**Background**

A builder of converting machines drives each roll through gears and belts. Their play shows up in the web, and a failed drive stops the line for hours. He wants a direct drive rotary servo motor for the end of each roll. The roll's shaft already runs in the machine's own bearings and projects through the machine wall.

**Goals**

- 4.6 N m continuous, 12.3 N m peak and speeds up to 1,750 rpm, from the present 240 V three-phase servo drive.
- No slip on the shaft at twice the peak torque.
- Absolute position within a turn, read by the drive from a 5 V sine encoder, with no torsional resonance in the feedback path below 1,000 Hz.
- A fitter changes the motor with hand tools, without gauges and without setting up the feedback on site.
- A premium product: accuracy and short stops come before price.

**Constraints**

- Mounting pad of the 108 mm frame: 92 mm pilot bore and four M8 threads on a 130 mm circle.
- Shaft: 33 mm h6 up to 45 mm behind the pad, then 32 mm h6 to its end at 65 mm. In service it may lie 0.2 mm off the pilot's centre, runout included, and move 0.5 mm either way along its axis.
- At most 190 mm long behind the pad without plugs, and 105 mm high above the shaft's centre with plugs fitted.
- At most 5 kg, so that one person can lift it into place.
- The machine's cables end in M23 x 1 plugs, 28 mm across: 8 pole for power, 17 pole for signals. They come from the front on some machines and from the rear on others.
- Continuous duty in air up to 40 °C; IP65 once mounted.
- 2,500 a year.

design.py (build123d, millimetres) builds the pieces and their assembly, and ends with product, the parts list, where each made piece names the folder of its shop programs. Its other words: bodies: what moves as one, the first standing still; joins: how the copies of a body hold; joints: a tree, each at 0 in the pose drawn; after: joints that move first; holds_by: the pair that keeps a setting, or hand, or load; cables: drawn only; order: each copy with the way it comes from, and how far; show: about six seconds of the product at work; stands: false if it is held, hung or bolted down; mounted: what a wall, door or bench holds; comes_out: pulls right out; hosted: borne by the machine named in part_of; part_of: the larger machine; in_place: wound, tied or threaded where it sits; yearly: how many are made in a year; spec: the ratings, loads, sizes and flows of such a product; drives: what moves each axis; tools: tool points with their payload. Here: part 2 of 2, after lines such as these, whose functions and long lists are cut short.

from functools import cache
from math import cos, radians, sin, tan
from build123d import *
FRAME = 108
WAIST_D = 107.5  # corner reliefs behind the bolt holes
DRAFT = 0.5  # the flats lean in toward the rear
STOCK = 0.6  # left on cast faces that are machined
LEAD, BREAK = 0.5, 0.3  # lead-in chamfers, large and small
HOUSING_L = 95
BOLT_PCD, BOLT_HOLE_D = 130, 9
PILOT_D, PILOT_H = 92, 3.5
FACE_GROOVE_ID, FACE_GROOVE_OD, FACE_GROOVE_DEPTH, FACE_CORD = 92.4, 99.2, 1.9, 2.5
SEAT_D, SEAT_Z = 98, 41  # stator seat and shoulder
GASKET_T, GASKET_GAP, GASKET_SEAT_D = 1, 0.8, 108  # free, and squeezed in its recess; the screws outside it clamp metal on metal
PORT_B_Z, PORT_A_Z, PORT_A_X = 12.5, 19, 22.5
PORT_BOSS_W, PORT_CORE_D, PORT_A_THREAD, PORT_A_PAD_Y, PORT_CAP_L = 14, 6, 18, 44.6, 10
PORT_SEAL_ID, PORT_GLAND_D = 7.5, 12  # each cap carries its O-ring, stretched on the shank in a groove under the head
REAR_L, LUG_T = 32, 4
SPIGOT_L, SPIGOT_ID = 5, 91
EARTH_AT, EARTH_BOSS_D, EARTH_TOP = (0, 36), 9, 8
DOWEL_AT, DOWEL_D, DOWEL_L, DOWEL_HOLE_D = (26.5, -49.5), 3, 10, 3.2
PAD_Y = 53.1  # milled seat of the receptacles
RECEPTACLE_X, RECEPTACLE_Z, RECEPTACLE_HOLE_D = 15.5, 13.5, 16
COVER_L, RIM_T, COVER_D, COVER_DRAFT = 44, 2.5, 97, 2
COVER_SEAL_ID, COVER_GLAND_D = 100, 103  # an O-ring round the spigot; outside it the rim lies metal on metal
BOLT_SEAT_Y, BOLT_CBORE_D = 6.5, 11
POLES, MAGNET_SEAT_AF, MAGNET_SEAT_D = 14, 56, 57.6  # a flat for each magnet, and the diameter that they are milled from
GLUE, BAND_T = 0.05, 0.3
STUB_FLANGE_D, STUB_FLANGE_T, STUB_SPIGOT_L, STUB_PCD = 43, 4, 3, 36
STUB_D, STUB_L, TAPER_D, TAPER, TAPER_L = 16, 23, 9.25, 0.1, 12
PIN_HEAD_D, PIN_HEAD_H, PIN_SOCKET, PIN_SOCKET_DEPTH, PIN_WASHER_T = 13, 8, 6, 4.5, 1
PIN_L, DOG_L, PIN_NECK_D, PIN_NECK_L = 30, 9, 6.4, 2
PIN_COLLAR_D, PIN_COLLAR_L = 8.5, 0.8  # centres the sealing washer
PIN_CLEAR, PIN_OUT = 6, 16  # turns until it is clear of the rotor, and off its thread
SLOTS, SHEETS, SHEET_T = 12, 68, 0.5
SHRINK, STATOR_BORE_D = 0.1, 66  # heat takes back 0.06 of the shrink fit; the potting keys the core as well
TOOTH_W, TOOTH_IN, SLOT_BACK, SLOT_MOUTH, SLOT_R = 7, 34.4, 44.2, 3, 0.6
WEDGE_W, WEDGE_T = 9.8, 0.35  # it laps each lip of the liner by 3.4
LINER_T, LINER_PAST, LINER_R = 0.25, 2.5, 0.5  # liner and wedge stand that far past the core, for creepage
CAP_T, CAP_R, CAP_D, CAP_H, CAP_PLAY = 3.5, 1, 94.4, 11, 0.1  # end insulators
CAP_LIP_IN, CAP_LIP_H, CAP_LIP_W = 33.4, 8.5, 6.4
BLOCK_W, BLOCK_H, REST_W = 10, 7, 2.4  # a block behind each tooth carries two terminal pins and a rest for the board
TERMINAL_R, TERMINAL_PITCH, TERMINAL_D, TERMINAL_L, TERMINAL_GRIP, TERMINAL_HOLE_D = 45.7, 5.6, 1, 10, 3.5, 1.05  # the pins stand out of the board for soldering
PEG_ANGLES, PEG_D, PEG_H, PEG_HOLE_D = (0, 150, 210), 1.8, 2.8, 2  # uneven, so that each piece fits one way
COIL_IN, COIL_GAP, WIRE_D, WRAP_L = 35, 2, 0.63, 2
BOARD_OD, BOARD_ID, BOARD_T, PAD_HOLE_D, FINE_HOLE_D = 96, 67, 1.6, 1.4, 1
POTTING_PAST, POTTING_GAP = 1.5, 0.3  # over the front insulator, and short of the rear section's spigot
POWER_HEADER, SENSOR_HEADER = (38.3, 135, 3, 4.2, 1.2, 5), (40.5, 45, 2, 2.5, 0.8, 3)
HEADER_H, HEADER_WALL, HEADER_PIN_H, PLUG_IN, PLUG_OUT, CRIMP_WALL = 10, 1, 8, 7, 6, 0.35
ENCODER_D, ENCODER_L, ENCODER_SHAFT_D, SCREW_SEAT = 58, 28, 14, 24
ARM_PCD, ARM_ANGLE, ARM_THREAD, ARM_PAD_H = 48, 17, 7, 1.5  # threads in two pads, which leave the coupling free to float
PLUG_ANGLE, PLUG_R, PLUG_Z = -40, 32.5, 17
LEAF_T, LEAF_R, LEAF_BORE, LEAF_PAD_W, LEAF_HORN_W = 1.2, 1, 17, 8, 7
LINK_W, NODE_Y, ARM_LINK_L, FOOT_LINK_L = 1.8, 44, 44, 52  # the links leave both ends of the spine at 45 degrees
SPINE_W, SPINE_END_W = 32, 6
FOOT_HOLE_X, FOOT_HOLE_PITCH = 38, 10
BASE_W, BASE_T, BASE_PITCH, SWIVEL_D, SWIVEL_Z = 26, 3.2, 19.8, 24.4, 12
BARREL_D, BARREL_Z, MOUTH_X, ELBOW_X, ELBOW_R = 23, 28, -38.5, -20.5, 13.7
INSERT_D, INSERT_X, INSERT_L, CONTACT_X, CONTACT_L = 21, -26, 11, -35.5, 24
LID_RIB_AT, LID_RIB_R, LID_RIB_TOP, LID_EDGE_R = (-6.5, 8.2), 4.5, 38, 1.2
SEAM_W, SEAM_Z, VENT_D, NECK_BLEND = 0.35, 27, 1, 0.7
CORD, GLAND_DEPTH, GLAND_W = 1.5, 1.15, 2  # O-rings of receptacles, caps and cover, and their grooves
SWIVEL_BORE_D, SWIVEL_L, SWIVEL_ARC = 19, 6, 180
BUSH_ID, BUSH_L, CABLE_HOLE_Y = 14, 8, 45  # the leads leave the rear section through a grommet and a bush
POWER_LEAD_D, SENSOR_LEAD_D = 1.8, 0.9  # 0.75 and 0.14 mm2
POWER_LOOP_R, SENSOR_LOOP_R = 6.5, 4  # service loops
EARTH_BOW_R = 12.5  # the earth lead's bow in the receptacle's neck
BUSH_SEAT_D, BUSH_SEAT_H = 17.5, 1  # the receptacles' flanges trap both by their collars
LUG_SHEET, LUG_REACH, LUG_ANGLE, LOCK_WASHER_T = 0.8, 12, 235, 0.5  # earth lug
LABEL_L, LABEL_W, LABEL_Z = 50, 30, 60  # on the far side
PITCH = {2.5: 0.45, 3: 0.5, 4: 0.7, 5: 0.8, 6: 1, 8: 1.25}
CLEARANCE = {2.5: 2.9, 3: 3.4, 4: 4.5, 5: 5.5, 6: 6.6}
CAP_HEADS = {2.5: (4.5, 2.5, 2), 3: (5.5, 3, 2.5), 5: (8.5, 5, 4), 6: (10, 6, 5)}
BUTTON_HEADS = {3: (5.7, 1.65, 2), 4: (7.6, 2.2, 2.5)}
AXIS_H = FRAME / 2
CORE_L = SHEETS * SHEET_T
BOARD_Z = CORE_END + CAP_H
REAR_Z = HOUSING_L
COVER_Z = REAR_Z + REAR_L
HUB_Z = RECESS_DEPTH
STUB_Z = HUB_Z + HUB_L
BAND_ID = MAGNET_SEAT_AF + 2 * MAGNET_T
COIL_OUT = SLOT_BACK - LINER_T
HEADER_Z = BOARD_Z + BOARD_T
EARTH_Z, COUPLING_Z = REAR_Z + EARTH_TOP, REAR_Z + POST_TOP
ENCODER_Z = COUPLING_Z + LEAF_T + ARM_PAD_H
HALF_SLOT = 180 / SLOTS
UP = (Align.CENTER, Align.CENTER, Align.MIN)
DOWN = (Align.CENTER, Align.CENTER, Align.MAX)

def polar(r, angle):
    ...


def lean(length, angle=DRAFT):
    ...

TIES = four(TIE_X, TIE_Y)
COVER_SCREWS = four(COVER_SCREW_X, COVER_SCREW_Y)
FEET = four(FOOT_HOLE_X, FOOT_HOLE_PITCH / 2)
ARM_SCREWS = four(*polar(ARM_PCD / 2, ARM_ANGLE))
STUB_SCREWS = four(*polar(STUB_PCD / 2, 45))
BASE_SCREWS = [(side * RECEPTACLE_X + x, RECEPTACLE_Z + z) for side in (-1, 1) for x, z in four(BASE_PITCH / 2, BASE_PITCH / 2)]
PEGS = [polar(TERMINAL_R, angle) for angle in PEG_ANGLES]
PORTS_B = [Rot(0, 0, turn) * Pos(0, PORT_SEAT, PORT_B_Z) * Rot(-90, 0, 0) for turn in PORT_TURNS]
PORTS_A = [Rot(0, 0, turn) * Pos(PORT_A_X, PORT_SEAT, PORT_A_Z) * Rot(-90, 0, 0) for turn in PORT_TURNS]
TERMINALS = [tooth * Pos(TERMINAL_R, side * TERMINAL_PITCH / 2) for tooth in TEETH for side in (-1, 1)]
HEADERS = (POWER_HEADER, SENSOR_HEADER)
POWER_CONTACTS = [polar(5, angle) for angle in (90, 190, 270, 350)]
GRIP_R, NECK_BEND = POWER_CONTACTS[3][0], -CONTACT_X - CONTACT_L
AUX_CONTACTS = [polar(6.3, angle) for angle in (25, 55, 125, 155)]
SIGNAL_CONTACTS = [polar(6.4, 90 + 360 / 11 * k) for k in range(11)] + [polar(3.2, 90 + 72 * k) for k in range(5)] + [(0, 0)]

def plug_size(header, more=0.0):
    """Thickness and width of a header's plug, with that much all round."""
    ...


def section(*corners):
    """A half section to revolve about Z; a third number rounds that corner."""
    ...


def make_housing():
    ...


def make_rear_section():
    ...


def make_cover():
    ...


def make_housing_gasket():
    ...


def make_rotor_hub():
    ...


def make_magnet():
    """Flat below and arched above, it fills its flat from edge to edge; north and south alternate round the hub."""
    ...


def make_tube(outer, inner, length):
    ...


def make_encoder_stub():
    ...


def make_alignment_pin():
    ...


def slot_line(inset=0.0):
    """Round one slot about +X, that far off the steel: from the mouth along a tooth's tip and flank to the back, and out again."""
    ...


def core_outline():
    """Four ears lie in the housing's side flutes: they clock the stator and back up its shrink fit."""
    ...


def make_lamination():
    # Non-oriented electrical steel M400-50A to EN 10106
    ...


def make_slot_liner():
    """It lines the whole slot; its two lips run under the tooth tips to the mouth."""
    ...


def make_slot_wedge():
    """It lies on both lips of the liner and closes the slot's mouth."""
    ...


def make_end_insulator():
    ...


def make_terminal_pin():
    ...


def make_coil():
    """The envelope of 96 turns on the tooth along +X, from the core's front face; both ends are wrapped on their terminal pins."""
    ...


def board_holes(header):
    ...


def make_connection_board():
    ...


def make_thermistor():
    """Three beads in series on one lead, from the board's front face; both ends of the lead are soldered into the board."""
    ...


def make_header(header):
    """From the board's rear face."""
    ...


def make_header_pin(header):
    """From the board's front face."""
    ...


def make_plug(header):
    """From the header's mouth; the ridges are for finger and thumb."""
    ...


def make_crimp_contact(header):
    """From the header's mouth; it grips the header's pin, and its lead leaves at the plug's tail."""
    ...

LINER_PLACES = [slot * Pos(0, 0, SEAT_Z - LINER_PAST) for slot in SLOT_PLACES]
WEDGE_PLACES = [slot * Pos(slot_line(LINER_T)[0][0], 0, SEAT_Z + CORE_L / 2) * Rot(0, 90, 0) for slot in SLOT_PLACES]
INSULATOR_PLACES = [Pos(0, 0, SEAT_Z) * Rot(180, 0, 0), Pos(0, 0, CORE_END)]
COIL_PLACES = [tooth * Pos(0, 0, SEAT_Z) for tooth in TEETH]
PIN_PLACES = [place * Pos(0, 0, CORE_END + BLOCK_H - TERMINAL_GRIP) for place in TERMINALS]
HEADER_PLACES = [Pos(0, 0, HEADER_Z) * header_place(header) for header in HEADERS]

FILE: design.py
def stator_room():
    """What the wound stator takes up in its potting."""
    wedge_x, back_x = slot_line(LINER_T)[0][0], slot_line(LINER_T)[3][0]
    between = [(wedge_x + WEDGE_T, -SLOT_MOUTH / 2), (back_x - lean(SLOT_MOUTH / 2, HALF_SLOT), -SLOT_MOUTH / 2)]
    middle = Plane.XY.offset(SEAT_Z + CORE_L / 2)
    with BuildPart() as room:
        with BuildSketch(middle):
            add(core_outline())
        extrude(amount=CORE_L / 2, both=True)
        with Locations(middle):
            Cylinder(CAP_D / 2, CORE_L + 2 * CAP_T)
        # The resin runs along each slot's mouth, and between its two coils
        with BuildSketch(middle):
            with PolarLocations(wedge_x, SLOTS, HALF_SLOT):
                Rectangle(SLOT_MOUTH, SLOT_MOUTH, align=(Align.MAX, Align.CENTER))
            with PolarLocations(0, SLOTS, HALF_SLOT):
                Polygon(*between, (back_x, 0), *[(x, -y) for x, y in between[::-1]], align=None)
        extrude(amount=CORE_L, both=True, mode=Mode.SUBTRACT)
        # Plain pockets for the insulators' lips, blocks and pegs, with the pins and their solder
        for inner, outer, width, height in ((CAP_LIP_IN, COIL_IN, CAP_LIP_W, CAP_LIP_H), (COIL_OUT - 2, CAP_D / 2, BLOCK_W + BREAK, CAP_H)):
            with BuildSketch(middle):
                with PolarLocations(inner, SLOTS):
                    Rectangle(outer - inner, width, align=(Align.MIN, Align.CENTER))
            extrude(amount=CORE_L / 2 + height, both=True)
        with Locations(*[place * Pos(x, y, CAP_H) for place in INSULATOR_PLACES for x, y in PEGS]):
            Cylinder(PEG_HOLE_D / 2, PEG_H, align=UP)
        with Locations(*PIN_PLACES):
            Cylinder(PAD_HOLE_D / 2, TERMINAL_L, align=UP)
        with Locations((0, 0, BOARD_Z)):
            add(make_tube(BOARD_OD, BOARD_ID, BOARD_T))
        for header, place in zip(HEADERS, HEADER_PLACES):
            with Locations(place):
                Box(*plug_size(header, HEADER_WALL), HEADER_H, align=UP)
    return room.part


def make_potting():
    """The housing stands rear down on a mandrel while the resin rises: it fills slots and flutes, ties the end turns to the wall, and keys the core's ears."""
    front, rear = SEAT_Z - CAP_H - POTTING_PAST, REAR_Z - SPIGOT_L - POTTING_GAP
    bore_r, outer_r = STATOR_BORE_D / 2, WAIST_D / 2 - lean(HOUSING_L) - 0.2
    with BuildPart() as resin:
        revolve(section((bore_r, front), (outer_r, front), (outer_r, rear), (bore_r + BREAK, rear), (bore_r, rear - 1)), Axis.Z)
        add(make_housing(), mode=Mode.SUBTRACT)
        with Locations(*COIL_PLACES):
            add(make_coil(), mode=Mode.SUBTRACT)
        add(stator_room(), mode=Mode.SUBTRACT)
        with Locations((0, 0, BOARD_Z)):
            add(make_thermistor(), mode=Mode.SUBTRACT)
    return resin.part


# Encoder

def make_encoder_coupling():
    """A flat flexure. From each end of its spine one link runs to a foot on the rear section and one to a pad on the encoder.

    Torque only stretches links and spine (7200 N m/rad, 1600 Hz with the encoder); the rotor's float bends the links (400 MPa at touchdown).
    """
    def link_end(length, angle):
        x, y = polar(length, angle)
        return (x, NODE_Y + y)

    arm_end, foot_end = link_end(ARM_LINK_L, -135), link_end(FOOT_LINK_L, -45)
    arm_x, arm_y = ARM_SCREWS[0]
    with BuildSketch() as half:
        for end in (arm_end, foot_end):
            SlotArc(Edge.make_line((0, NODE_Y), end), LINK_W)
        Polygon((SPINE_W / 2, 0), (SPINE_END_W / 2, NODE_Y - SPINE_END_W / 2), (0, NODE_Y), (-SPINE_END_W / 2, NODE_Y - SPINE_END_W / 2), (-SPINE_W / 2, 0), align=None)
        with Locations((FOOT_HOLE_X, 0)):
            SlotCenterToCenter(FOOT_HOLE_PITCH, LEAF_PAD_W, rotation=90)
        with Locations((-arm_x, 0)):
            SlotCenterToCenter(2 * arm_y, LEAF_PAD_W, rotation=90)
        # A horn carries the encoder's pad out to its link
        SlotArc(Edge.make_line((-arm_x, 0), arm_end), LEAF_HORN_W)
    with BuildPart() as coupling:
        with BuildSketch():
            add([half.sketch, Rot(0, 0, 180) * half.sketch])
        extrude(amount=LEAF_T)
        fillet(coupling.edges().filter_by(Axis.Z).filter_by(lambda edge: edge.is_interior), LEAF_R)
        Hole(LEAF_BORE / 2)
        with Locations(*FEET, *ARM_SCREWS):
            Hole(CLEARANCE[3] / 2)
    return coupling.part


SOCKET = Rot(0, 0, PLUG_ANGLE) * Pos(PLUG_R, 0, PLUG_Z) * Rot(-90, 0, 0)


def make_encoder_body():
    arm_x, arm_y = ARM_SCREWS[0]
    with BuildPart() as body:
        Cylinder(ENCODER_D / 2, ENCODER_L, align=UP)
        chamfer(body.edges().filter_by(GeomType.CIRCLE), LEAD)
        with BuildSketch():
            with PolarLocations(arm_x, 2):
                SlotCenterToCenter(2 * arm_y, LEAF_PAD_W, rotation=90)
        extrude(amount=-ARM_PAD_H)
        Hole(ENCODER_SHAFT_D / 2 + 0.03)
        with Locations((0, 0, 4)):
            Cylinder(ENCODER_SHAFT_D / 2 + 4.05, 14.1, align=UP, mode=Mode.SUBTRACT)
        with Locations(*[(x, y, -ARM_PAD_H) for x, y in ARM_SCREWS]):
            Cylinder(1.5, ARM_THREAD, align=UP, mode=Mode.SUBTRACT)
        # Keyed socket on the side
        with Locations(SOCKET * Pos(-2, 0, 0)):
            Box(11, 15, 8, align=DOWN)
        with Locations(SOCKET):
            Box(4.5, 12, 5, align=DOWN, mode=Mode.SUBTRACT)
        with Locations(SOCKET * Pos(2.5, 0, 0)):
            Box(1, 2, 5, align=DOWN, mode=Mode.SUBTRACT)
    return body.part


def make_encoder_shaft():
    """From the gauge line of its taper."""
    start = ENCODER_Z - STUB_Z - STUB_L
    nose, r = TAPER_L - 1, ENCODER_SHAFT_D / 2
    with BuildPart() as shaft:
        revolve(section((CLEARANCE[5] / 2 - 0.1, -nose), ((TAPER_D - nose * TAPER) / 2, -nose), ((TAPER_D + TAPER) / 2, 1), (r, 1), (r, start + 4.05),
                        (r + 4, start + 4.05), (r + 4, start + 18.05), (r, start + 18.05), (r, start + SCREW_SEAT),
                        (CLEARANCE[5] / 2 - 0.1, start + SCREW_SEAT)), Axis.Z)
    return shaft.part


def make_encoder_plug():
    with BuildPart() as plug:
        Box(4.5, 12, 5, align=DOWN)
        with Locations((2.5, 0, 0)):
            Box(1, 2, 5, align=DOWN)
        with Locations((0.5, 0, 0)):
            Box(6, 13, 5, align=UP)
    return plug.part


# Receptacles

def make_receptacle_flange():
    with BuildPart() as flange:
        with BuildSketch():
            RectangleRounded(BASE_W, BASE_W, 3)
        extrude(amount=BASE_T)
        Cylinder(SWIVEL_D / 2, SWIVEL_Z, align=UP)
        fillet(flange.edges(Select.LAST).filter_by(GeomType.CIRCLE).group_by(Axis.Z)[0], NECK_BLEND)
        chamfer(flange.edges().group_by(Axis.Z)[-1], 0.3)
        with Locations(Pos(0, -BASE_W / 2, BASE_T / 2) * Rot(90, 0, 0)):
            Cylinder(VENT_D / 2, VENT_D, align=DOWN, mode=Mode.SUBTRACT)
        Hole(RECEPTACLE_HOLE_D / 2, FRAME)
        with Locations((0, 0, SWIVEL_Z)):
            Cylinder(SWIVEL_BORE_D / 2, SWIVEL_L, align=DOWN, mode=Mode.SUBTRACT)
        with Locations((0, 0, BASE_T)):
            with GridLocations(BASE_PITCH, BASE_PITCH, 2, 2):
                Hole(CLEARANCE[2.5] / 2, FRAME)
                Cylinder(CAP_HEADS[2.5][0] / 2 + 0.15, SWIVEL_Z, align=UP, mode=Mode.SUBTRACT)
        revolve(section((9, 0), (9 + GLAND_W, 0), (9 + GLAND_W, GLAND_DEPTH), (9, GLAND_DEPTH)), Axis.Z, mode=Mode.SUBTRACT)
    return flange.part


def lid_rib(more=0.0):
    """One of the two ribs that hold an elbow's lid, with that much all round."""
    r, top = LID_RIB_R + more, LID_RIB_TOP + more
    with BuildPart() as rib:
        revolve(section((0, SWIVEL_Z + 0.4), (r, SWIVEL_Z + 0.4), (r, top, r - LEAD), (0, top)), Axis.Z)
    return rib.part


def lid_seam(inner, *corners):
    """A run of the lid's seam through (x, z) corners, on both sides, from that far off the middle."""
    with BuildPart() as seam:
        with BuildSketch(Plane.XZ.offset(inner)):
            for start, end in zip(corners, corners[1:]):
                SlotArc(Edge.make_line(start, end), SEAM_W)
        extrude(amount=ELBOW_R)
        mirror(about=Plane.XZ)
    return seam.part


def make_receptacle_elbow(plain):
    """plain: the length of barrel ahead of the M23 x 1 thread."""
    facets = [(4.8, 12), (9.9, 8.3), (10.3, 6.6), (11.3, 5.9), (12.2, 2.6)]
    right = facets + [(y, -z) for y, z in facets[::-1]]
    r, crests, top = BARREL_D / 2, 8, BARREL_Z + facets[0][1]
    rib_x, rib_y = LID_RIB_AT
    ribs = [(rib_x, -rib_y), (rib_x, rib_y)]
    thread = [(MOUTH_X + plain + k / 2, r - 0.5 * (k % 2 == 0)) for k in range(2 * crests + 1)]
    with BuildPart() as elbow:
        with BuildSketch(Plane.YZ.offset(ELBOW_X)):
            with Locations((0, BARREL_Z)):
                Polygon(*right[::-1], *[(-y, z) for y, z in right], align=None)
        extrude(amount=ELBOW_R - ELBOW_X)
        with BuildPart(mode=Mode.INTERSECT):
            revolve(section((0, 0), (ELBOW_R, 0), (ELBOW_R, top + 0.1, LID_EDGE_R), (0, top + 0.1)), Axis.Z)
            Box(-MOUTH_X, 2 * ELBOW_R, 2 * BARREL_Z, align=(Align.MAX, Align.CENTER, Align.MIN))
        # The lid is scooped out round the heads of its ribs
        with BuildPart(mode=Mode.SUBTRACT):
            with Locations(*ribs):
                add(lid_rib(1))
            split(bisect_by=Plane.XY.offset(SEAM_Z + 1))
            Box(-MOUTH_X, 2 * rib_y + 2, FRAME, mode=Mode.SUBTRACT)
        # Neck, swivel spigot and ribs
        revolve(section((0, SWIVEL_Z - SWIVEL_L), (SWIVEL_BORE_D / 2, SWIVEL_Z - SWIVEL_L), (SWIVEL_BORE_D / 2, SWIVEL_Z), (SWIVEL_D / 2 - 0.5, SWIVEL_Z),
                        (SWIVEL_D / 2 - 0.1, SWIVEL_Z + 0.4), (SWIVEL_D / 2 - 0.1, BARREL_Z), (0, BARREL_Z)), Axis.Z)
        with Locations(*ribs):
            add(lid_rib())
        # Barrel with its thread, seal land and collar
        with BuildSketch(Plane.XY.offset(BARREL_Z)):
            Polygon((MOUTH_X, 0), (ELBOW_X, 0), (ELBOW_X, r + 0.3), (ELBOW_X - 2, r + 0.3), (ELBOW_X - 2.5, r - 0.5), *thread[::-1], (MOUTH_X + 0.3, r - 0.2), (MOUTH_X, r - 0.5), align=None)
        revolve(axis=Axis((0, 0, BARREL_Z), (1, 0, 0)))
        # Way for the leads, and the insert's seat
        Cylinder(RECEPTACLE_HOLE_D / 2, BARREL_Z + 4, align=UP, mode=Mode.SUBTRACT)
        with Locations(Pos(MOUTH_X, 0, BARREL_Z) * Rot(0, 90, 0)):
            Cylinder(INSERT_D / 2, INSERT_X + INSERT_L - MOUTH_X, align=UP, mode=Mode.SUBTRACT)
            Cylinder(INSERT_D / 2 - 1.5, 4 - MOUTH_X, align=UP, mode=Mode.SUBTRACT)
        # Latch window; the lid's seam runs along the side, over the rib and down round the neck
        with Locations((ELBOW_X + 5.5, 0, top)):
            Box(1.6, 5, 1.6, mode=Mode.SUBTRACT)
        add(lid_seam(11.8, (ELBOW_X, SEAM_Z), (rib_x - 3, SEAM_Z)), mode=Mode.SUBTRACT)
        add(lid_seam(10.6, (rib_x - 4.5, LID_RIB_TOP - 2), (rib_x + 2.5, SEAM_Z + 3), (rib_x + 2.5, SEAM_Z)), mode=Mode.SUBTRACT)
        with BuildPart(mode=Mode.SUBTRACT):
            add(lid_seam(4, (rib_x + 2.5, SEAM_Z), (1, SEAM_Z - 1), (10, SEAM_Z - 9)))
            Cylinder(SWIVEL_D / 2 - 0.7, FRAME, mode=Mode.SUBTRACT)
    return elbow.part


def make_insert(contacts, sleeve):
    """From its mating face, mouth toward -Z; contacts as (place, diameter); sleeve: how far it lines the barrel."""
    with BuildPart() as insert:
        Cylinder(INSERT_D / 2, INSERT_L, align=UP)
        Cylinder(INSERT_D / 2, sleeve, align=DOWN)
        Cylinder(INSERT_D / 2 - 0.9, sleeve, align=DOWN, mode=Mode.SUBTRACT)
        with Locations((0, INSERT_D / 2 - 1, 0)):
            Box(2, 1.4, sleeve, align=DOWN)
        for place, d in contacts:
            with Locations(place):
                Cylinder(d / 2, INSERT_L, align=UP, mode=Mode.SUBTRACT)
    return insert.part


def make_contact(d):
    with BuildPart() as contact:
        revolve(section((0, 0), (d / 2, 0, 0.45 * d), (d / 2, CONTACT_L), (0, CONTACT_L)), Axis.Z)
    return contact.part


# Standard parts

def shank(size, length):
    tip = 0.12 * size if size < 5 else 0.6
    return [(0, -length), (size / 2 - tip, -length), (size / 2, tip - length), (size / 2, 0)]


def make_cap_screw(size, length):
    d, h, key = CAP_HEADS[size]
    with BuildPart() as screw:
        revolve(section(*shank(size, length), (d / 2, 0), (d / 2, 0.9 * h), (d / 2 - 0.08 * size, h), (0, h)), Axis.Z)
        with BuildSketch(Plane.XY.offset(h)):
            RegularPolygon(key / 2, 6, major_radius=False)
        extrude(amount=-0.55 * h, mode=Mode.SUBTRACT)
    return screw.part


def make_button_screw(size, length):
    d, h, key = BUTTON_HEADS[size]
    with BuildPart() as screw:
        with BuildSketch(Plane.XZ):
            with BuildLine():
                Polyline((0.2 * d, h), (0, h), *shank(size, length), (d / 2, 0), (d / 2, 0.15 * h))
                RadiusArc((0.2 * d, h), (d / 2, 0.15 * h), 0.6 * d)
            make_face()
        revolve(axis=Axis.Z)
        with BuildSketch(Plane.XY.offset(h)):
            RegularPolygon(key / 2, 6, major_radius=False)
        extrude(amount=-0.6 * h, mode=Mode.SUBTRACT)
    return screw.part


def make_port_cap():
    """Sealing screw: pan head M8 with a No. 4 cross recess and a groove for its O-ring."""
    with BuildPart() as recess:
        with BuildSketch(Plane.XY.offset(1)):
            Rectangle(10, 2)
            Rectangle(2, 10)
            Rectangle(4.4, 4.4, rotation=45)
        extrude(amount=6)
        with Locations((0, 0, 1.2)):
            Cone(1.6, 5.3, 5, align=UP, mode=Mode.INTERSECT)
    with BuildPart() as cap:
        with BuildSketch(Plane.XZ):
            with BuildLine():
                Polyline((0, 6), *shank(8, PORT_CAP_L), (8, 0), (8, 2.7))
                TangentArc((0, 6), (8, 2.7), tangent=(1, 0))
            make_face()
            fillet(vertices().sort_by_distance((8, 2.7))[0], 1)
        revolve(axis=Axis.Z)
        add(recess.part, mode=Mode.SUBTRACT)
        revolve(section((4, 0), (PORT_GLAND_D / 2, 0), (PORT_GLAND_D / 2, GLAND_DEPTH), (4, GLAND_DEPTH)), Axis.Z, mode=Mode.SUBTRACT)
    return cap.part


def make_o_ring(bore, cord):
    with BuildPart() as ring:
        Torus((bore + cord) / 2, cord / 2)
    return ring.part


def make_dowel():
    with BuildPart() as dowel:
        Cylinder(DOWEL_D / 2, DOWEL_L, align=UP)
        chamfer(dowel.edges().filter_by(GeomType.CIRCLE), 0.3)
    return dowel.part


def make_lead_bush():
    with BuildPart() as bush:
        Cylinder(BUSH_SEAT_D / 2 - 0.15, BUSH_SEAT_H, align=UP)
        Cylinder(RECEPTACLE_HOLE_D / 2 - 0.1, BUSH_L - BUSH_SEAT_H, align=DOWN)
        Hole(BUSH_ID / 2, FRAME)
        chamfer(bush.edges().group_by(Axis.Z)[0], 0.3)
    return bush.part


def make_lead_grommet():
    """Squeezed in its hole, it grips the four power leads, so that the swivel's twist stops short of their crimps."""
    with BuildPart() as grommet:
        Cylinder(BUSH_SEAT_D / 2 - 0.15, BUSH_SEAT_H, align=UP)
        Cylinder(RECEPTACLE_HOLE_D / 2 + 0.2, BUSH_L - BUSH_SEAT_H, align=DOWN)
        chamfer(grommet.edges().group_by(Axis.Z)[0], LEAD)
        with PolarLocations(GRIP_R, len(POWER_CONTACTS)):
            Hole(POWER_LEAD_D / 2, FRAME)
    return grommet.part


def make_earth_lug():
    with BuildPart() as lug:
        with BuildSketch():
            Circle(4)
            Rectangle(LUG_REACH - 4, 3, align=(Align.MIN, Align.CENTER))
            Circle(2.15, mode=Mode.SUBTRACT)
        extrude(amount=LUG_SHEET)
        with Locations(Pos(LUG_REACH, 0, 1.8) * Rot(0, 90, 0)):
            Cylinder(1.8, 6, align=DOWN)
            Cylinder(1, 4, align=DOWN, mode=Mode.SUBTRACT)
    return lug.part


def make_rating_label():
    with BuildPart() as label:
        with BuildSketch():
            RectangleRounded(LABEL_L, LABEL_W, 2)
        extrude(amount=0.2)
    return label.part


# The motor's frame in the product: its axis runs along +X
MOTOR = Location(Plane((0, 0, AXIS_H), x_dir=(0, 1, 0), z_dir=(1, 0, 0)))
POWER, FEEDBACK = (Pos(REAR_Z + RECEPTACLE_Z, side * RECEPTACLE_X, AXIS_H + PAD_Y) for side in (-1, 1))


def station(z, x=0, y=0):
    return MOTOR * Pos(x, y, z)


def barrel(receptacle, x, across=(0, 0)):
    """A place inside a receptacle's barrel, with Z rearward."""
    return receptacle * Location(Plane((x, 0, BARREL_Z), x_dir=(0, 1, 0), z_dir=(1, 0, 0))) * Pos(*across)


if __name__ == "__main__":
    lamination, liner, wedge, insulator, coil = make_lamination(), make_slot_liner(), make_slot_wedge(), make_end_insulator(), make_coil()
    terminal, magnet, flange, thick_contact, thin_contact = make_terminal_pin(), make_magnet(), make_receptacle_flange(), make_contact(2), make_contact(1)
    port_cap, port_seal, receptacle_seal = make_port_cap(), make_o_ring(PORT_SEAL_ID, CORD), make_o_ring(18, CORD)
    m3_cap, base_screw, tie_screw, leaf_screw = make_cap_screw(3, 10), make_cap_screw(2.5, 8), make_button_screw(4, 12), make_button_screw(3, 6)
    cover_screw, capped = make_cap_screw(3, 8), ((PORTS_A[0], 20), (PORTS_A[1], 0), (PORTS_B[1], 60))
    assembly = Compound(children=[
        MOTOR * make_housing(),  # Housing-1
        station(REAR_Z) * make_rear_section(),  # Rear section-1
        station(COVER_Z) * make_cover(),  # Cover-1
        *[station(SEAT_Z + k * SHEET_T) * lamination for k in range(SHEETS)],  # Lamination
        *[MOTOR * place * liner for place in LINER_PLACES],  # Slot liner
        *[MOTOR * place * wedge for place in WEDGE_PLACES],  # Slot wedge
        *[MOTOR * place * insulator for place in INSULATOR_PLACES],  # End insulator
        *[MOTOR * place * terminal for place in PIN_PLACES],  # Terminal pin
        *[MOTOR * place * coil for place in COIL_PLACES],  # Coil
        station(BOARD_Z) * make_thermistor(),  # Thermistor-1
        station(BOARD_Z) * make_connection_board(),  # Connection board-1
        MOTOR * HEADER_PLACES[0] * make_header(POWER_HEADER),  # Power header-1
        MOTOR * HEADER_PLACES[1] * make_header(SENSOR_HEADER),  # Sensor header-1
        MOTOR * HEADER_PLACES[0] * Pos(0, 0, HEADER_H) * make_plug(POWER_HEADER),  # Power plug-1
        MOTOR * HEADER_PLACES[1] * Pos(0, 0, HEADER_H) * make_plug(SENSOR_HEADER),  # Sensor plug-1
        *[station(BOARD_Z) * place * make_header_pin(POWER_HEADER) for place in board_holes(POWER_HEADER)],  # Power header pin
        *[station(BOARD_Z) * place * make_header_pin(SENSOR_HEADER) for place in board_holes(SENSOR_HEADER)],  # Sensor header pin
        *[station(HEADER_Z + HEADER_H) * place * make_crimp_contact(POWER_HEADER) for place in board_holes(POWER_HEADER)],  # Power crimp contact
        *[station(HEADER_Z + HEADER_H) * place * make_crimp_contact(SENSOR_HEADER) for place in board_holes(SENSOR_HEADER)],  # Sensor crimp contact
        MOTOR * make_potting(),  # Potting-1
        station(HUB_Z) * make_rotor_hub(),  # Rotor hub-1
        *[station(SEAT_Z) * Rot(0, 0, 360 / POLES * k) * magnet for k in range(POLES)],  # Magnet
        station(SEAT_Z) * make_tube(BAND_ID + 2 * BAND_T, BAND_ID, CORE_L),  # Magnet band-1
        station(PORT_A_Z, PORT_A_X, BOLT_SEAT_Y) * Rot(-90, 0, 0) * make_cap_screw(6, 20),  # Clamp bolt-1
        station(STUB_Z) * make_encoder_stub(),  # Encoder stub-1
        *[station(STUB_Z + STUB_FLANGE_T, x, y) * m3_cap for x, y in STUB_SCREWS],  # Stub screw
        MOTOR * PORTS_B[0] * Pos(0, 0, PIN_WASHER_T) * make_alignment_pin(),  # Alignment pin-1
        MOTOR * PORTS_B[0] * make_tube(16, 8.7, PIN_WASHER_T),  # Pin washer-1
        *[MOTOR * port * Rot(0, 0, turn) * port_cap for port, turn in capped],  # Port cap
        *[MOTOR * port * Pos(0, 0, GLAND_DEPTH / 2) * port_seal for port, turn in capped],  # Port seal
        station(FACE_GROOVE_DEPTH - FACE_CORD / 2) * make_o_ring(PILOT_D, FACE_CORD),  # Pilot seal-1
        station(HOUSING_L - DOWEL_L / 2, *DOWEL_AT) * make_dowel(),  # Dowel-1
        station(REAR_Z - (GASKET_GAP + GASKET_T) / 2) * make_housing_gasket(),  # Housing gasket-1
        station(COVER_Z - GLAND_DEPTH / 2) * make_o_ring(COVER_SEAL_ID, CORD),  # Cover seal-1
        *[station(REAR_Z + LUG_T, x, y) * tie_screw for x, y in TIES],  # Tie screw
        *[station(COVER_Z + RIM_T, x, y) * cover_screw for x, y in COVER_SCREWS],  # Cover screw
        station(EARTH_Z, *EARTH_AT) * Rot(0, 0, LUG_ANGLE) * make_earth_lug(),  # Earth lug-1
        station(EARTH_Z + LUG_SHEET, *EARTH_AT) * make_tube(8, 4.3, LOCK_WASHER_T),  # Earth washer-1
        station(EARTH_Z + LUG_SHEET + LOCK_WASHER_T, *EARTH_AT) * make_button_screw(4, 8),  # Earth screw-1
        station(COUPLING_Z) * make_encoder_coupling(),  # Encoder coupling-1
        *[station(COUPLING_Z + LEAF_T, x, y) * leaf_screw for x, y in FEET],  # Coupling screw
        *[station(COUPLING_Z, x, y) * Rot(180, 0, 0) * leaf_screw for x, y in ARM_SCREWS],  # Coupling screw
        station(ENCODER_Z) * make_encoder_body(),  # Encoder body-1
        station(STUB_Z + STUB_L) * make_encoder_shaft(),  # Encoder shaft-1
        station(ENCODER_Z + SCREW_SEAT) * make_cap_screw(5, 45),  # Encoder screw-1
        station(ENCODER_Z) * SOCKET * make_encoder_plug(),  # Encoder plug-1
        *[place * Pos(0, 0, GLAND_DEPTH / 2) * receptacle_seal for place in (POWER, FEEDBACK)],  # Receptacle seal

        POWER * Pos(0, 0, -BUSH_SEAT_H) * make_lead_grommet(),  # Lead grommet-1
        FEEDBACK * Pos(0, 0, -BUSH_SEAT_H) * make_lead_bush(),  # Lead bush-1
        POWER * flange,  # Power flange-1
        FEEDBACK * flange,  # Feedback flange-1
        *[station(REAR_Z + z, x, PAD_Y + BASE_T) * Rot(-90, 0, 0) * base_screw for x, z in BASE_SCREWS],  # Receptacle screw
        POWER * make_receptacle_elbow(6),  # Power elbow-1
        FEEDBACK * make_receptacle_elbow(2.5),  # Feedback elbow-1
        barrel(POWER, INSERT_X) * make_insert([(p, 2) for p in POWER_CONTACTS] + [(p, 1) for p in AUX_CONTACTS], INSERT_X - MOUTH_X),  # Power insert-1
        barrel(FEEDBACK, INSERT_X) * make_insert([(p, 1) for p in SIGNAL_CONTACTS], INSERT_X - MOUTH_X - 1),  # Feedback insert-1
        *[barrel(POWER, CONTACT_X, p) * thick_contact for p in POWER_CONTACTS],  # Power contact
        *[barrel(POWER, CONTACT_X, p) * thin_contact for p in AUX_CONTACTS],  # Spare contact
        *[barrel(FEEDBACK, CONTACT_X, p) * thin_contact for p in SIGNAL_CONTACTS],  # Signal contact
        Pos(LABEL_Z, FRAME / 2 - lean(LABEL_Z + STOCK), AXIS_H) * Rot(0, 0, -DRAFT) * Rot(-90, 0, 0) * make_rating_label(),  # Rating label-1
    ])


def copies(name, count):
    return [f"{name}-{k + 1}" for k in range(count)]


def singly(names, way, travel):
    return [{"put": [name], "from": way, "travel": travel} for name in names]


def lead(d, finish, *points):
    """A cable through (place, direction) pairs in the motor's frame; above the swivels it turns with an elbow."""
    def body(x, y):
        return "frame" if y < PAD_Y + SWIVEL_Z else "power elbow" if x < 0 else "feedback elbow"
    return {"d": d, "finish": finish, "through": [[body(x, y), [z, x, y + AXIS_H], [w, u, v]] for (x, y, z), (u, v, w) in points]}


def into_receptacle(side, contact, bend_r, start=CABLE_HOLE_Y):
    """Up a receptacle's neck and forward onto the tail of one contact."""
    x, y, z = side * RECEPTACLE_X + contact[0], PAD_Y + BARREL_Z + contact[1], REAR_Z + RECEPTACLE_Z + CONTACT_X + CONTACT_L
    return [((x, start, z + bend_r), (0, 1, 0)), ((x, y - bend_r, z + bend_r), (0, 1, 0)), ((x, y, z), (0, 0, -1))]


def from_plug(header, pole, r, height):
    """Out of a plug and round a service loop toward the middle, which leaves room to draw the plug and to lift the receptacle."""
    x, y, _ = board_holes(header)[pole].position
    tail, way = HEADER_Z + HEADER_H + PLUG_OUT, 1 if x < 0 else -1
    z = tail + r + height
    return [((x, y, tail), (0, 0, 1)), ((x, y, z - r), (0, 0, 1)), ((x, y - r, z), (0, -1, 0)), ((x + way * r, y - 2 * r, z), (way, 0, 0)), ((x + 2 * way * r, y - r, z), (0, 1, 0))]


def from_lug():
    """Out of the earth lug and round toward the power receptacle."""
    x, y, z = (Pos(*EARTH_AT, EARTH_Z) * Rot(0, 0, LUG_ANGLE) * Pos(LUG_REACH, 0, 1.8)).position
    centre = Vector(x, y, z) - Vector(polar(POWER_LOOP_R, LUG_ANGLE + 90))
    return [(tuple(centre + Vector(polar(POWER_LOOP_R, heading + 90))), (*polar(1, heading), 0)) for heading in (LUG_ANGLE, (LUG_ANGLE + 90) / 2, 90)]


def earth_bow():
    """Through the grommet's front hole, then back across the neck, so that the earth lead stays slack over the whole swivel."""
    hole = into_receptacle(-1, POWER_CONTACTS[2], NECK_BEND - GRIP_R)[0]
    crest, contact = into_receptacle(-1, POWER_CONTACTS[2], EARTH_BOW_R)[1:]
    (x, _, z), way = hole
    start = Vector(x, PAD_Y, z)
    step = Vector(crest[0]) - start
    return [hole, (tuple(start), way), (tuple(start + step / 2), (0, *polar(1, 2 * step.get_angle(Vector(way))))), crest, contact]


PLUG_END = Pos(0, 0, ENCODER_Z) * SOCKET * Pos(0.5, 0, 5)
REARWARD, FORWARD, ABOVE, NEAR = [1, 0, 0], [-1, 0, 0], [0, 0, 1], [0, -1, 0]
POWER_UNIT = "M23 angled power receptacle, 8 pole, 630 V 30 A, with swivel flange"
FEEDBACK_UNIT = "M23 angled signal receptacle, 17 pole, 125 V 7 A, with swivel flange"
POWER_HEADER_UNIT, POWER_PLUG_UNIT = (f"keyed 3 pole {half}, 4.2 pitch, 600 V 9 A" for half in ("board header", "crimp plug"))
SENSOR_HEADER_UNIT, SENSOR_PLUG_UNIT = (f"keyed 2 pole {half}, 2.5 pitch, 250 V 3 A" for half in ("board header", "crimp plug"))
CAP_UNIT = "sealing screw, pan head M8 x 10, with captive FKM O-ring 7.5 x 1.5"
ENCODER_UNIT = "absolute sine encoder 58 mm, 2048 periods, 5 V 0.15 A, taper shaft 9.25"
LAMINATIONS, LINERS, COILS, MAGNETS = copies("Lamination", SHEETS), copies("Slot liner", SLOTS), copies("Coil", SLOTS), copies("Magnet", POLES)
WEDGES, INSULATORS, TERMINAL_PINS = copies("Slot wedge", SLOTS), copies("End insulator", 2), copies("Terminal pin", len(TERMINALS))
POWER_PINS, SENSOR_PINS = copies("Power header pin", 3), copies("Sensor header pin", 2)
POWER_ELBOW = ["Power elbow-1", "Power insert-1", *copies("Power contact", 4), *copies("Spare contact", 4)]
FEEDBACK_ELBOW = ["Feedback elbow-1", "Feedback insert-1", *copies("Signal contact", 17)]

product = {
    "name": "Bearingless direct drive rotary servo motor, 108 mm frame",
    "yearly": 2500,
    "part_of": "roll drive of a converting machine, whose shaft and bearings carry the rotor",
    "stands": False,
    "mounted": ["Housing-1"],
    "pieces": {
        "Housing": {"folder": "housing", "material": "aluminium A380", "finish": "black paint", "inside": "aluminium"},
        "Rear section": {"folder": "rear_section", "material": "aluminium A380", "finish": "black paint"},
        "Cover": {"folder": "cover", "material": "aluminium A380", "finish": "#24407f paint"},
        "Lamination": {"folder": "lamination", "material": "electrical steel M400-50A", "finish": "grey steel"},
        # The insulation system is class F (155 C, IEC 60085): liners, wedges and potting; wire and end insulators bear more
        "Slot liner": {"folder": "slot_liner", "material": "PPSU", "finish": "#e8e2cf plastic"},
        "Slot wedge": {"folder": "slot_wedge", "material": "PPSU", "finish": "#e8e2cf plastic"},
        "End insulator": {"folder": "end_insulator", "material": "PPS-GF40", "finish": "#d9d2bd plastic"},
        # At 4.6 N m the copper loses 60 W cold and 84 W warm; on its mounting plate in 40 C air the potted winding comes to about 124 C
        "Coil": {"bought": "enamelled copper winding wire 0.63 mm, class 200, 96 turns", "material": "copper", "finish": "copper", "grams": 30.6},
        "Terminal pin": {"bought": "tinned terminal pin 1 x 10", "material": "brass", "finish": "tin", "grams": 0.06},
        # It trips above the winding's rated temperature and below the limit of class F
        "Thermistor": {"bought": "triple PTC winding thermistor 140 C, DIN 44082", "finish": "white plastic", "material": "epoxy-coated ceramic", "grams": 0.6},
        "Potting": {"bought": "filled epoxy potting resin, 1 W/m K, class F", "material": "epoxy", "finish": "#3a3632 plastic", "grams": 150},
        "Power header": {"bought": POWER_HEADER_UNIT, "material": "PA6-GF30 V0", "finish": "white plastic", "grams": 0.8},
        "Power header pin": {"bought": POWER_HEADER_UNIT, "material": "brass", "finish": "tin", "grams": 0.09},
        "Power plug": {"bought": POWER_PLUG_UNIT, "material": "PA6-GF30 V0", "finish": "white plastic", "grams": 1},
        "Power crimp contact": {"bought": POWER_PLUG_UNIT, "material": "brass", "finish": "tin", "grams": 0.23},
        "Sensor header": {"bought": SENSOR_HEADER_UNIT, "material": "PA6-GF30 V0", "finish": "white plastic", "grams": 0.3},
        "Sensor header pin": {"bought": SENSOR_HEADER_UNIT, "material": "brass", "finish": "tin", "grams": 0.04},
        "Sensor plug": {"bought": SENSOR_PLUG_UNIT, "material": "PA6-GF30 V0", "finish": "white plastic", "grams": 0.2},
        "Sensor crimp contact": {"bought": SENSOR_PLUG_UNIT, "material": "brass", "finish": "tin", "grams": 0.15},
        "Connection board": {"folder": "connection_board", "material": "FR4", "finish": "green plastic"},
        "Rotor hub": {"folder": "rotor_hub", "material": "alloy steel 42CrMo4", "finish": "zinc steel", "inside": "blackened steel"},
        "Magnet": {"bought": "neodymium loaf magnet N45SH, 34 x 12.6 x 4", "material": "neodymium", "finish": "nickel", "grams": 11.9},
        "Magnet band": {"bought": "resin-bonded glass banding tape 0.15 mm, two layers", "material": "glass fibre", "finish": "#c9b772 plastic", "grams": 3.9},
        "Clamp bolt": {"bought": "ISO4762 M6x20", "finish": "blackened steel"},
        "Encoder stub": {"folder": "encoder_stub", "material": "steel C45", "finish": "blackened steel"},
        "Stub screw": {"bought": "ISO4762 M3x10"},
        "Alignment pin": {"folder": "alignment_pin", "material": "steel C45", "finish": "nickel",
                          "threads": [{"male": True, "d": 8, "pitch": PITCH[8], "from": [0, 0, -PIN_COLLAR_L - PIN_NECK_L], "to": [0, 0, DOG_L - PIN_L]}]},
        # The washer is stainless, to last wet under the nickel-plated pin; its rubber lip seals under the head; ring and lip are drawn as one
        "Pin washer": {"bought": "bonded sealing washer 8.7 x 16 x 1, stainless steel 316 with FKM lip", "material": "stainless steel 316", "finish": "stainless steel", "grams": 1},
        "Port cap": {"bought": CAP_UNIT, "material": "steel", "finish": "blackened steel", "grams": 10,
                     "threads": [{"male": True, "d": 8, "pitch": PITCH[8], "from": [0, 0, 0], "to": [0, 0, -PORT_CAP_L]}]},
        "Port seal": {"bought": CAP_UNIT, "material": "rubber FKM", "finish": "black rubber", "grams": 0.1},
        "Pilot seal": {"bought": "ORING 92x2.5", "material": "rubber FKM"},
        "Housing gasket": {"folder": "housing_gasket", "material": "rubber FKM", "finish": "black rubber"},
        "Cover seal": {"bought": "ORING 100x1.5", "material": "rubber FKM"},
        "Receptacle seal": {"bought": "ORING 18x1.5", "material": "rubber FKM"},
        "Lead grommet": {"bought": "strain relief grommet for a 16 mm hole, clamps four leads of 1.8", "material": "silicone", "finish": "black rubber", "grams": 1.8},
        "Lead bush": {"bought": "collared insulating bush for a 16 mm hole, 14 bore, 8 long", "material": "PA6", "finish": "black plastic", "grams": 0.4},
        "Dowel": {"bought": "ISO2338 3x10"},
        "Tie screw": {"bought": "ISO7380 M4x12", "finish": "blackened steel"},
        "Cover screw": {"bought": "ISO4762 M3x8", "finish": "blackened steel"},
        "Earth lug": {"bought": "crimp ring terminal M4, 1 mm2", "material": "copper", "finish": "tin", "grams": 0.7},
        "Earth washer": {"bought": "serrated lock washer DIN 6798 A4.3", "material": "spring steel", "finish": "zinc steel", "grams": 0.15},
        "Earth screw": {"bought": "ISO7380 M4x8"},
        "Encoder coupling": {"folder": "encoder_coupling", "material": "stainless spring steel 301", "finish": "stainless steel"},
        "Coupling screw": {"bought": "ISO7380 M3x6"},
        "Encoder body": {"bought": ENCODER_UNIT, "material": "aluminium", "finish": "aluminium", "grams": 160,
                         "threads": [{"male": False, "d": 3, "pitch": PITCH[3], "from": [x, y, -ARM_PAD_H], "to": [x, y, ARM_THREAD - ARM_PAD_H]} for x, y in ARM_SCREWS]},
        "Encoder shaft": {"bought": ENCODER_UNIT, "material": "stainless steel", "finish": "stainless steel", "grams": 50},
        "Encoder screw": {"bought": "ISO4762 M5x45"},
        "Encoder plug": {"bought": "keyed 12 pole encoder plug", "material": "PBT-GF30 V0", "finish": "black plastic", "grams": 2},
        "Power flange": {"bought": POWER_UNIT, "material": "zinc", "finish": "nickel", "grams": 20},
        "Power elbow": {"bought": POWER_UNIT, "material": "zinc", "finish": "zinc steel", "grams": 62},
        "Power insert": {"bought": POWER_UNIT, "material": "PBT-GF30 V0", "finish": "#b0301a plastic", "grams": 6},
        "Power contact": {"bought": POWER_UNIT, "material": "brass", "finish": "gold", "grams": 0.7},
        "Spare contact": {"bought": POWER_UNIT, "material": "brass", "finish": "gold", "grams": 0.2},
        "Feedback flange": {"bought": FEEDBACK_UNIT, "material": "zinc", "finish": "nickel", "grams": 20},
        "Feedback elbow": {"bought": FEEDBACK_UNIT, "material": "zinc", "finish": "zinc steel", "grams": 62},
        "Feedback insert": {"bought": FEEDBACK_UNIT, "material": "PBT-GF30 V0", "finish": "#b5a868 plastic", "grams": 6},
        "Signal contact": {"bought": FEEDBACK_UNIT, "material": "brass", "finish": "gold", "grams": 0.2},
        "Receptacle screw": {"bought": "ISO4762 M2.5x8", "finish": "stainless steel"},
        "Rating label": {"bought": "adhesive polyester label 50 x 30", "material": "PET", "finish": "#c8c8c8 plastic", "grams": 0.4},
    },
    "bodies": {
        "frame": ["Housing-1"],
        "rotor": ["Rotor hub-1", *MAGNETS, "Magnet band-1", "Clamp bolt-1", "Encoder stub-1", *copies("Stub screw", 4), "Encoder shaft-1", "Encoder screw-1"],
        "pin": ["Alignment pin-1"],
        "power elbow": POWER_ELBOW,
        "feedback elbow": FEEDBACK_ELBOW,
    },
    "joins": [
        # The sheets are glued together on the stacking jig; the core is shrunk into the heated housing
        *[[a, b, "glue"] for a, b in zip(LAMINATIONS, LAMINATIONS[1:])],
        *[[sheet, "Housing-1", "press"] for sheet in LAMINATIONS[3:]],
        *[[pin, "End insulator-2", "glue"] for pin in TERMINAL_PINS],
        *[[pin, COILS[k // 2], "solder"] for k, pin in enumerate(TERMINAL_PINS)],
        *[[name, "Connection board-1", "solder"] for name in (*TERMINAL_PINS, *POWER_PINS, *SENSOR_PINS, "Thermistor-1")],
        *[[name, "Potting-1", "glue"] for name in ("Housing-1", *INSULATORS, *LINERS, *WEDGES, *COILS)],
        *[[magnet, "Rotor hub-1", "glue"] for magnet in MAGNETS],
        *[["Magnet band-1", magnet, "glue"] for magnet in MAGNETS],
        ["Dowel-1", "Housing-1", "press"],
        ["Pilot seal-1", "Housing-1", "press"],  # stretched into its groove
        # Each plug latches in its socket
        ["Power plug-1", "Power header-1", "press"],
        ["Sensor plug-1", "Sensor header-1", "press"],
        ["Encoder plug-1", "Encoder body-1", "press"],
        ["Rating label-1", "Housing-1", "glue"],
    ],
    "joints": [
        {"name": "pin", "type": "screw", "on": "frame", "moves": "pin", "at": [PORT_B_Z, 0, FRAME], "axis": ABOVE, "pitch": PITCH[8], "range": [0, 360 * PIN_OUT], "comes_out": True},
        {"name": "rotor", "type": "hinge", "on": "frame", "moves": "rotor", "at": [SEAT_Z, 0, AXIS_H], "axis": REARWARD, "hosted": True, "after": {"pin": 360 * PIN_CLEAR}},
        # Each receptacle swivels outward and to the rear by hand, against its own friction ring
        {"name": "power swivel", "type": "hinge", "on": "frame", "moves": "power elbow", "at": POWER.position, "axis": ABOVE, "range": [0, SWIVEL_ARC],
         "holds_by": ["Power flange-1", "Power elbow-1"]},
        {"name": "feedback swivel", "type": "hinge", "on": "frame", "moves": "feedback elbow", "at": FEEDBACK.position, "axis": ABOVE, "range": [-SWIVEL_ARC, 0],
         "holds_by": ["Feedback flange-1", "Feedback elbow-1"]},
    ],
    "drives": [{"joint": "rotor", "by": ["Coil-1", "Magnet-1"], "rated": 4.6, "peak": 12.3, "speed": 1750 * 6, "brake": False}],
    "tools": [{"on": "Rotor hub-1", "at": [HUB_Z, 0, AXIS_H], "payload_kg": 0}],
    # Supply: all from the separate servo drive, which also holds safe torque off and the stop button's input.
    #   Motor rail: 3 x 240 V, 2.9 A rms continuous at 1.6 N m/A warm, 8.2 A peak -> power receptacle -> U, V, W leads of 0.75 mm2 -> keyed plug -> connection board -> 4 coils a phase, in star.
    #   Earth: power receptacle -> 0.75 mm2 lead -> lug on a screw of its own.
    #   Encoder rail: 5 V, 0.15 A -> feedback receptacle -> shielded cable (supply, sense, sine, cosine, clock, data) -> keyed plug.
    #   Thermistors, one a phase, in series: connection board -> keyed plug -> two leads -> feedback receptacle -> the drive's overtemperature input.
    #   There is no brake and no fan; the four thin power contacts stay spare.
    "cables": [
        lead(POWER_LEAD_D, "blue plastic", *from_plug(POWER_HEADER, 0, POWER_LOOP_R, 6), *into_receptacle(-1, POWER_CONTACTS[3], NECK_BEND)),
        lead(POWER_LEAD_D, "brown plastic", *from_plug(POWER_HEADER, 1, POWER_LOOP_R, 3.5), *into_receptacle(-1, POWER_CONTACTS[0], NECK_BEND + GRIP_R)),
        lead(POWER_LEAD_D, "violet plastic", *from_plug(POWER_HEADER, 2, POWER_LOOP_R, 1), *into_receptacle(-1, POWER_CONTACTS[1], NECK_BEND)),
        lead(POWER_LEAD_D, "green plastic", *from_lug(), *earth_bow()),
        lead(SENSOR_LEAD_D, "white plastic", *from_plug(SENSOR_HEADER, 0, SENSOR_LOOP_R, 2.5), *into_receptacle(1, SIGNAL_CONTACTS[8], 11)),
        lead(SENSOR_LEAD_D, "white plastic", *from_plug(SENSOR_HEADER, 1, SENSOR_LOOP_R, 1), *into_receptacle(1, SIGNAL_CONTACTS[7], 9)),
        lead(4, "grey plastic", (PLUG_END.position, (*polar(1, PLUG_ANGLE + 90), 0)), ((37, 4, 139), (0, 1, -0.4)), ((26, 26, 121.5), (-0.65, 0.4, -0.65)),
             *into_receptacle(1, SIGNAL_CONTACTS[-1], 14.5, CABLE_HOLE_Y + 3)),
    ],
    "order": [
        {"group": "board", "steps": [
            {"put": ["Connection board-1"]},
            {"put": ["Power header-1", *POWER_PINS], "from": REARWARD, "travel": 5},
            {"put": ["Sensor header-1", *SENSOR_PINS], "from": REARWARD, "travel": 5},
        ]},
        {"group": "stator", "steps": [
            {"put": LAMINATIONS[:1]},
            *singly(LAMINATIONS[1:], REARWARD, 5),
            *singly(["End insulator-1"], FORWARD, 15),
            *singly(["End insulator-2"], REARWARD, 15),
            {"put": LINERS, "from": REARWARD, "travel": 55},
            {"put": TERMINAL_PINS, "from": REARWARD, "travel": 15},
            {"put": COILS, "in_place": "wound"},
            {"put": WEDGES, "from": REARWARD, "travel": 55},
            *singly(["Thermistor-1", "@board"], REARWARD, 25),
        ]},
        {"group": "rotor", "steps": [
            {"put": ["Rotor hub-1"]},
            *singly(MAGNETS, REARWARD, 60),
            {"put": ["Magnet band-1"], "in_place": "wound"},
            *singly(["Clamp bolt-1"], ABOVE, 45),
            *singly(["Encoder stub-1"], REARWARD, 10),
            {"put": copies("Stub screw", 4), "from": REARWARD, "travel": 45},
        ]},
        {"group": "encoder", "steps": [
            {"put": ["Encoder body-1", "Encoder shaft-1"]},
            *singly(["Encoder coupling-1"], FORWARD, 20),
            {"put": copies("Coupling screw", 8)[4:], "from": FORWARD, "travel": 20},
        ]},
        {"put": ["Housing-1"]},
        *singly(["Dowel-1"], REARWARD, 10),
        *singly(["@stator"], REARWARD, 75),
        {"put": ["Potting-1"], "in_place": "poured"},
        # A mandrel through the rotor's bore holds it central against the magnets' pull, until its ring is in the touchdown land
        *singly(["@rotor"], REARWARD, 100),
        *singly(["Pin washer-1", "Alignment pin-1"], ABOVE, 35),
        *[{"put": [cap, seal], "from": way, "travel": 15} for cap, seal, way in zip(copies("Port cap", 3), copies("Port seal", 3), (ABOVE, NEAR, NEAR))],
        *singly(["Housing gasket-1", "Rear section-1"], REARWARD, 50),
        *[{"put": [name], "path": [[13, 0, 0], [0, 15 if x > 0 else -15, 0]]} for name, (x, y) in zip(copies("Tie screw", 4), TIES)],
        {"put": ["Lead grommet-1", "Lead bush-1", *copies("Receptacle seal", 2)], "from": ABOVE, "travel": 12},
        # Each receptacle comes whole with its leads, whose plugs and lug go in through its hole
        {"put": ["Power flange-1", "Feedback flange-1"], "from": ABOVE, "travel": 10},
        {"put": copies("Receptacle screw", 8), "from": ABOVE, "travel": 20},
        {"put": POWER_ELBOW, "from": ABOVE, "travel": 15},
        {"put": FEEDBACK_ELBOW, "from": ABOVE, "travel": 45},
        *singly(["Earth lug-1", "Earth washer-1", "Earth screw-1"], REARWARD, 35),
        {"put": ["Power plug-1", *copies("Power crimp contact", 3)], "from": REARWARD, "travel": 10},
        {"put": ["Sensor plug-1", *copies("Sensor crimp contact", 2)], "from": REARWARD, "travel": 10},
        *singly(["@encoder", "Encoder screw-1"], REARWARD, 55),
        {"put": copies("Coupling screw", 4), "from": REARWARD, "travel": 45},
        *singly(["Encoder plug-1"], [0, *polar(1, PLUG_ANGLE + 90)], 10),
        *singly(["Cover seal-1", "Cover-1"], REARWARD, 45),
        {"put": copies("Cover screw", 4), "from": REARWARD, "travel": 50},
        *singly(["Pilot seal-1"], FORWARD, 10),
        *singly(["Rating label-1"], [0, 1, 0], 5),
    ],
    "show": [
        {"move": {"pin": 360 * PIN_CLEAR}, "seconds": 1.5},
        {"move": {"rotor": 90}, "seconds": 0.8},
        {"move": {"rotor": -90}, "seconds": 1},
        {"move": {"rotor": 720}, "seconds": 3, "steady": True},
    ],
    "spec": {"size": [PILOT_H + COVER_Z + COVER_L, FRAME + 5, None], "grams": 4080, "volts": 240, "watts": 840,
             "mates": [["Housing-1", f"PCD {BOLT_PCD}"]], "loads": [{"joint": "rotor", "newton_metres": 12.3}]},
}
